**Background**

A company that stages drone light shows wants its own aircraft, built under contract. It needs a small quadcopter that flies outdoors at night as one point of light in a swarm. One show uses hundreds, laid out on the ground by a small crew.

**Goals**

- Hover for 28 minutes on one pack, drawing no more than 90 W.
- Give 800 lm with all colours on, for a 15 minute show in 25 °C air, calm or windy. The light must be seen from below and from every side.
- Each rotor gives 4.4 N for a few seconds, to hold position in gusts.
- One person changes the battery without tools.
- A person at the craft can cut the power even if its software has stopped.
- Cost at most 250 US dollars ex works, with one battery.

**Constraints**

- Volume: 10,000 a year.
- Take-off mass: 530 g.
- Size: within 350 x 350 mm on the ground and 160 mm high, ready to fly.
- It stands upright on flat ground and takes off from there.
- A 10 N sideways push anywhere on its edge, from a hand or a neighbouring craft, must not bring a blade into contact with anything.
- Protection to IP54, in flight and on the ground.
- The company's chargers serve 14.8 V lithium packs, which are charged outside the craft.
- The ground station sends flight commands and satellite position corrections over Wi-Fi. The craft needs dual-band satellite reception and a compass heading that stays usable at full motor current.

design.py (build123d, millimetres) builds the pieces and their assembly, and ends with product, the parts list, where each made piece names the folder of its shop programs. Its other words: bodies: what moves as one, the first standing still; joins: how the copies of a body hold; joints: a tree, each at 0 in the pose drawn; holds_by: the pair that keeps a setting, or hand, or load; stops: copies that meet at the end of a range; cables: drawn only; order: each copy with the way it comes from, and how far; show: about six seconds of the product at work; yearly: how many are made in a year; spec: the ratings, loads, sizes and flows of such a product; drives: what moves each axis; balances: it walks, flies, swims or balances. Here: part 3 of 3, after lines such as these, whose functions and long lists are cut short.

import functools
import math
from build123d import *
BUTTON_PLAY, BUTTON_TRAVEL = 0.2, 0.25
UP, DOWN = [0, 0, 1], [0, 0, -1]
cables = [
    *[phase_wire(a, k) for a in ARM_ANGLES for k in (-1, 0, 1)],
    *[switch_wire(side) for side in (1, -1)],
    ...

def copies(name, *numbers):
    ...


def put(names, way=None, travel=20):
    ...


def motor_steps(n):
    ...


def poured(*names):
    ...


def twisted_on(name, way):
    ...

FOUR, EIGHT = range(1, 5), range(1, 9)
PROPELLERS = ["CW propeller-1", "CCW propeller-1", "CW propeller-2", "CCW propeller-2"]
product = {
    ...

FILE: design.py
    # 0.0056 N m/A: 3.6 A rated, 7 A peak; a rotor lifts 1.4 N at 11,500 rpm and 4.4 N at 20,000
    "drives": [{"joint": f"rotor {n}", "by": [f"Stator-{n}", f"Magnet ring-{n}"], "rated": 0.02, "peak": 0.04, "speed": 120000, "brake": False} for n in FOUR],
    "balances": True,
    "cables": cables,
    "order": [
        *[step for n in FOUR for step in motor_steps(n)],
        put("Lower shell-1"), {"put": ["Window-1"], "path": [[2.2, 0, 0], [0, 0, 15]]},
        *[put(f"@motor {n}", DOWN) for n in FOUR], put(copies("Motor screw", *range(1, 17)), UP),
        {"group": "power", "steps": [put("Power board-1"), put(["Battery connector-1", "Lamp socket-1", *copies("Lamp post", *FOUR)], DOWN)]}, put("@power", UP),
        poured(*copies("Arm sealant", *FOUR)), poured("Seam seal-1"),
        *[{"group": f"boom {n}", "steps": [put(f"Boom-{n}"), put(f"Boom board-{n}", DOWN, 25), put(f"Off switch-{n}", [0, 3 - 2 * n, 0], 12), poured(*copies("Boom sealant", n, n + 2))]} for n in (1, 2)],
        {"group": "sink", "steps": [put("Heat sink-1"), put(copies("Heat post", *FOUR), UP), put(copies("Flange screw", *FOUR), DOWN)]},
        {"group": "top", "steps": [put("Upper shell-1"), *[{"put": [name], "path": [[2.5, 0, 0], [0, 0, -20]]} for name in ("Button gasket-1", "Button-1")],
                                   {"put": ["Switch body-1", "Switch plunger-1"], "from": DOWN, "travel": 15},
                                   put("@sink", DOWN, 40), put(copies("Sink screw", *FOUR), DOWN), poured(*copies("Sink sealant", 1, 2)),
                                   put("@boom 1", DOWN), put("@boom 2", DOWN), poured(*copies("Socket sealant", 1, 2)), put("Gap pad-1", DOWN)]},
        put("@top", UP, 30), put(copies("Shell screw", *FOUR), UP, 30),
        put(copies("Guard", *FOUR), UP, 90), put(copies("Pod screw", *EIGHT), UP), put(copies("Pod cap", *FOUR), UP),
        put(copies("Guard link", 1, 2), DOWN), put(copies("Link screw", *EIGHT), DOWN),
        {"group": "flight", "steps": [put("Flight board-1"), put(copies("Damper", *FOUR), UP, 10), put(copies("Damper sleeve", *FOUR), UP, 10)]},
        put("@flight", UP), put(copies("Damper screw", *FOUR), UP),
        put("Antenna carrier-1", UP), put(copies("Carrier screw", 1, 2, 3), UP),
        *[put(f"{name}-1", UP, 25) for name in ("Heat spreader", "Lamp pad", "Lamp board")], put(copies("Lamp screw", 1, 2, 3), UP, 25), put(copies("Spreader screw", *FOUR), UP, 25),
        {"group": "antenna", "steps": [put("Ground plane-1"), put("Patch antenna-1", UP)]}, put("@antenna", UP), put(copies("Antenna screw", 1, 2, 3), UP),
        {"group": "lower lamp", "steps": [put("Lower lamp board-1"), put("Lamp header-1", UP)]}, put("@lower lamp", DOWN), put(copies("Post screw", *FOUR), DOWN),
        put("Battery cage-1", DOWN), put(copies("Cage screw", *FOUR), DOWN, 40), put("Battery-1", DOWN, 40),
        put("Dome seal-1", UP, 50), put("Dome seal-2", DOWN, 58),
        {"group": "dome", "steps": [put("Upper dome-1"), put("Vent mesh-1", [0, -1, 0], 10), put("Vent mesh-2", [0, 1, 0], 10)]},
        twisted_on("@dome", UP), twisted_on("Lower dome-1", DOWN),
        put(PROPELLERS, DOWN, 8), put(copies("Propeller screw", *EIGHT), DOWN, 10),
    ],
    "show": [
        {"move": {"button": BUTTON_TRAVEL}, "seconds": 0.4}, {"move": {"button": 0}, "seconds": 0.3}, {"light": True, "seconds": 0.6},
        *[{"move": {f"rotor {n}": 360 * (-cw_turns if n % 2 else ccw_turns) for n in FOUR}, "seconds": seconds, "steady": True}
          for cw_turns, ccw_turns, seconds in ((1, 1, 1), (7, 7, 2), (14, 12, 1.7))],
    ],
    # The loads are the rotors' peak thrust, which lasts for seconds
    "spec": {"size": [314, 314, None], "grams": 530, "volts": 14.8, "watts": 90, "ip": 54, "run_hours": 0.47,
             "loads": [{"on": f"Motor base-{n}", "newtons": 4.4, "way": UP} for n in FOUR]},
}
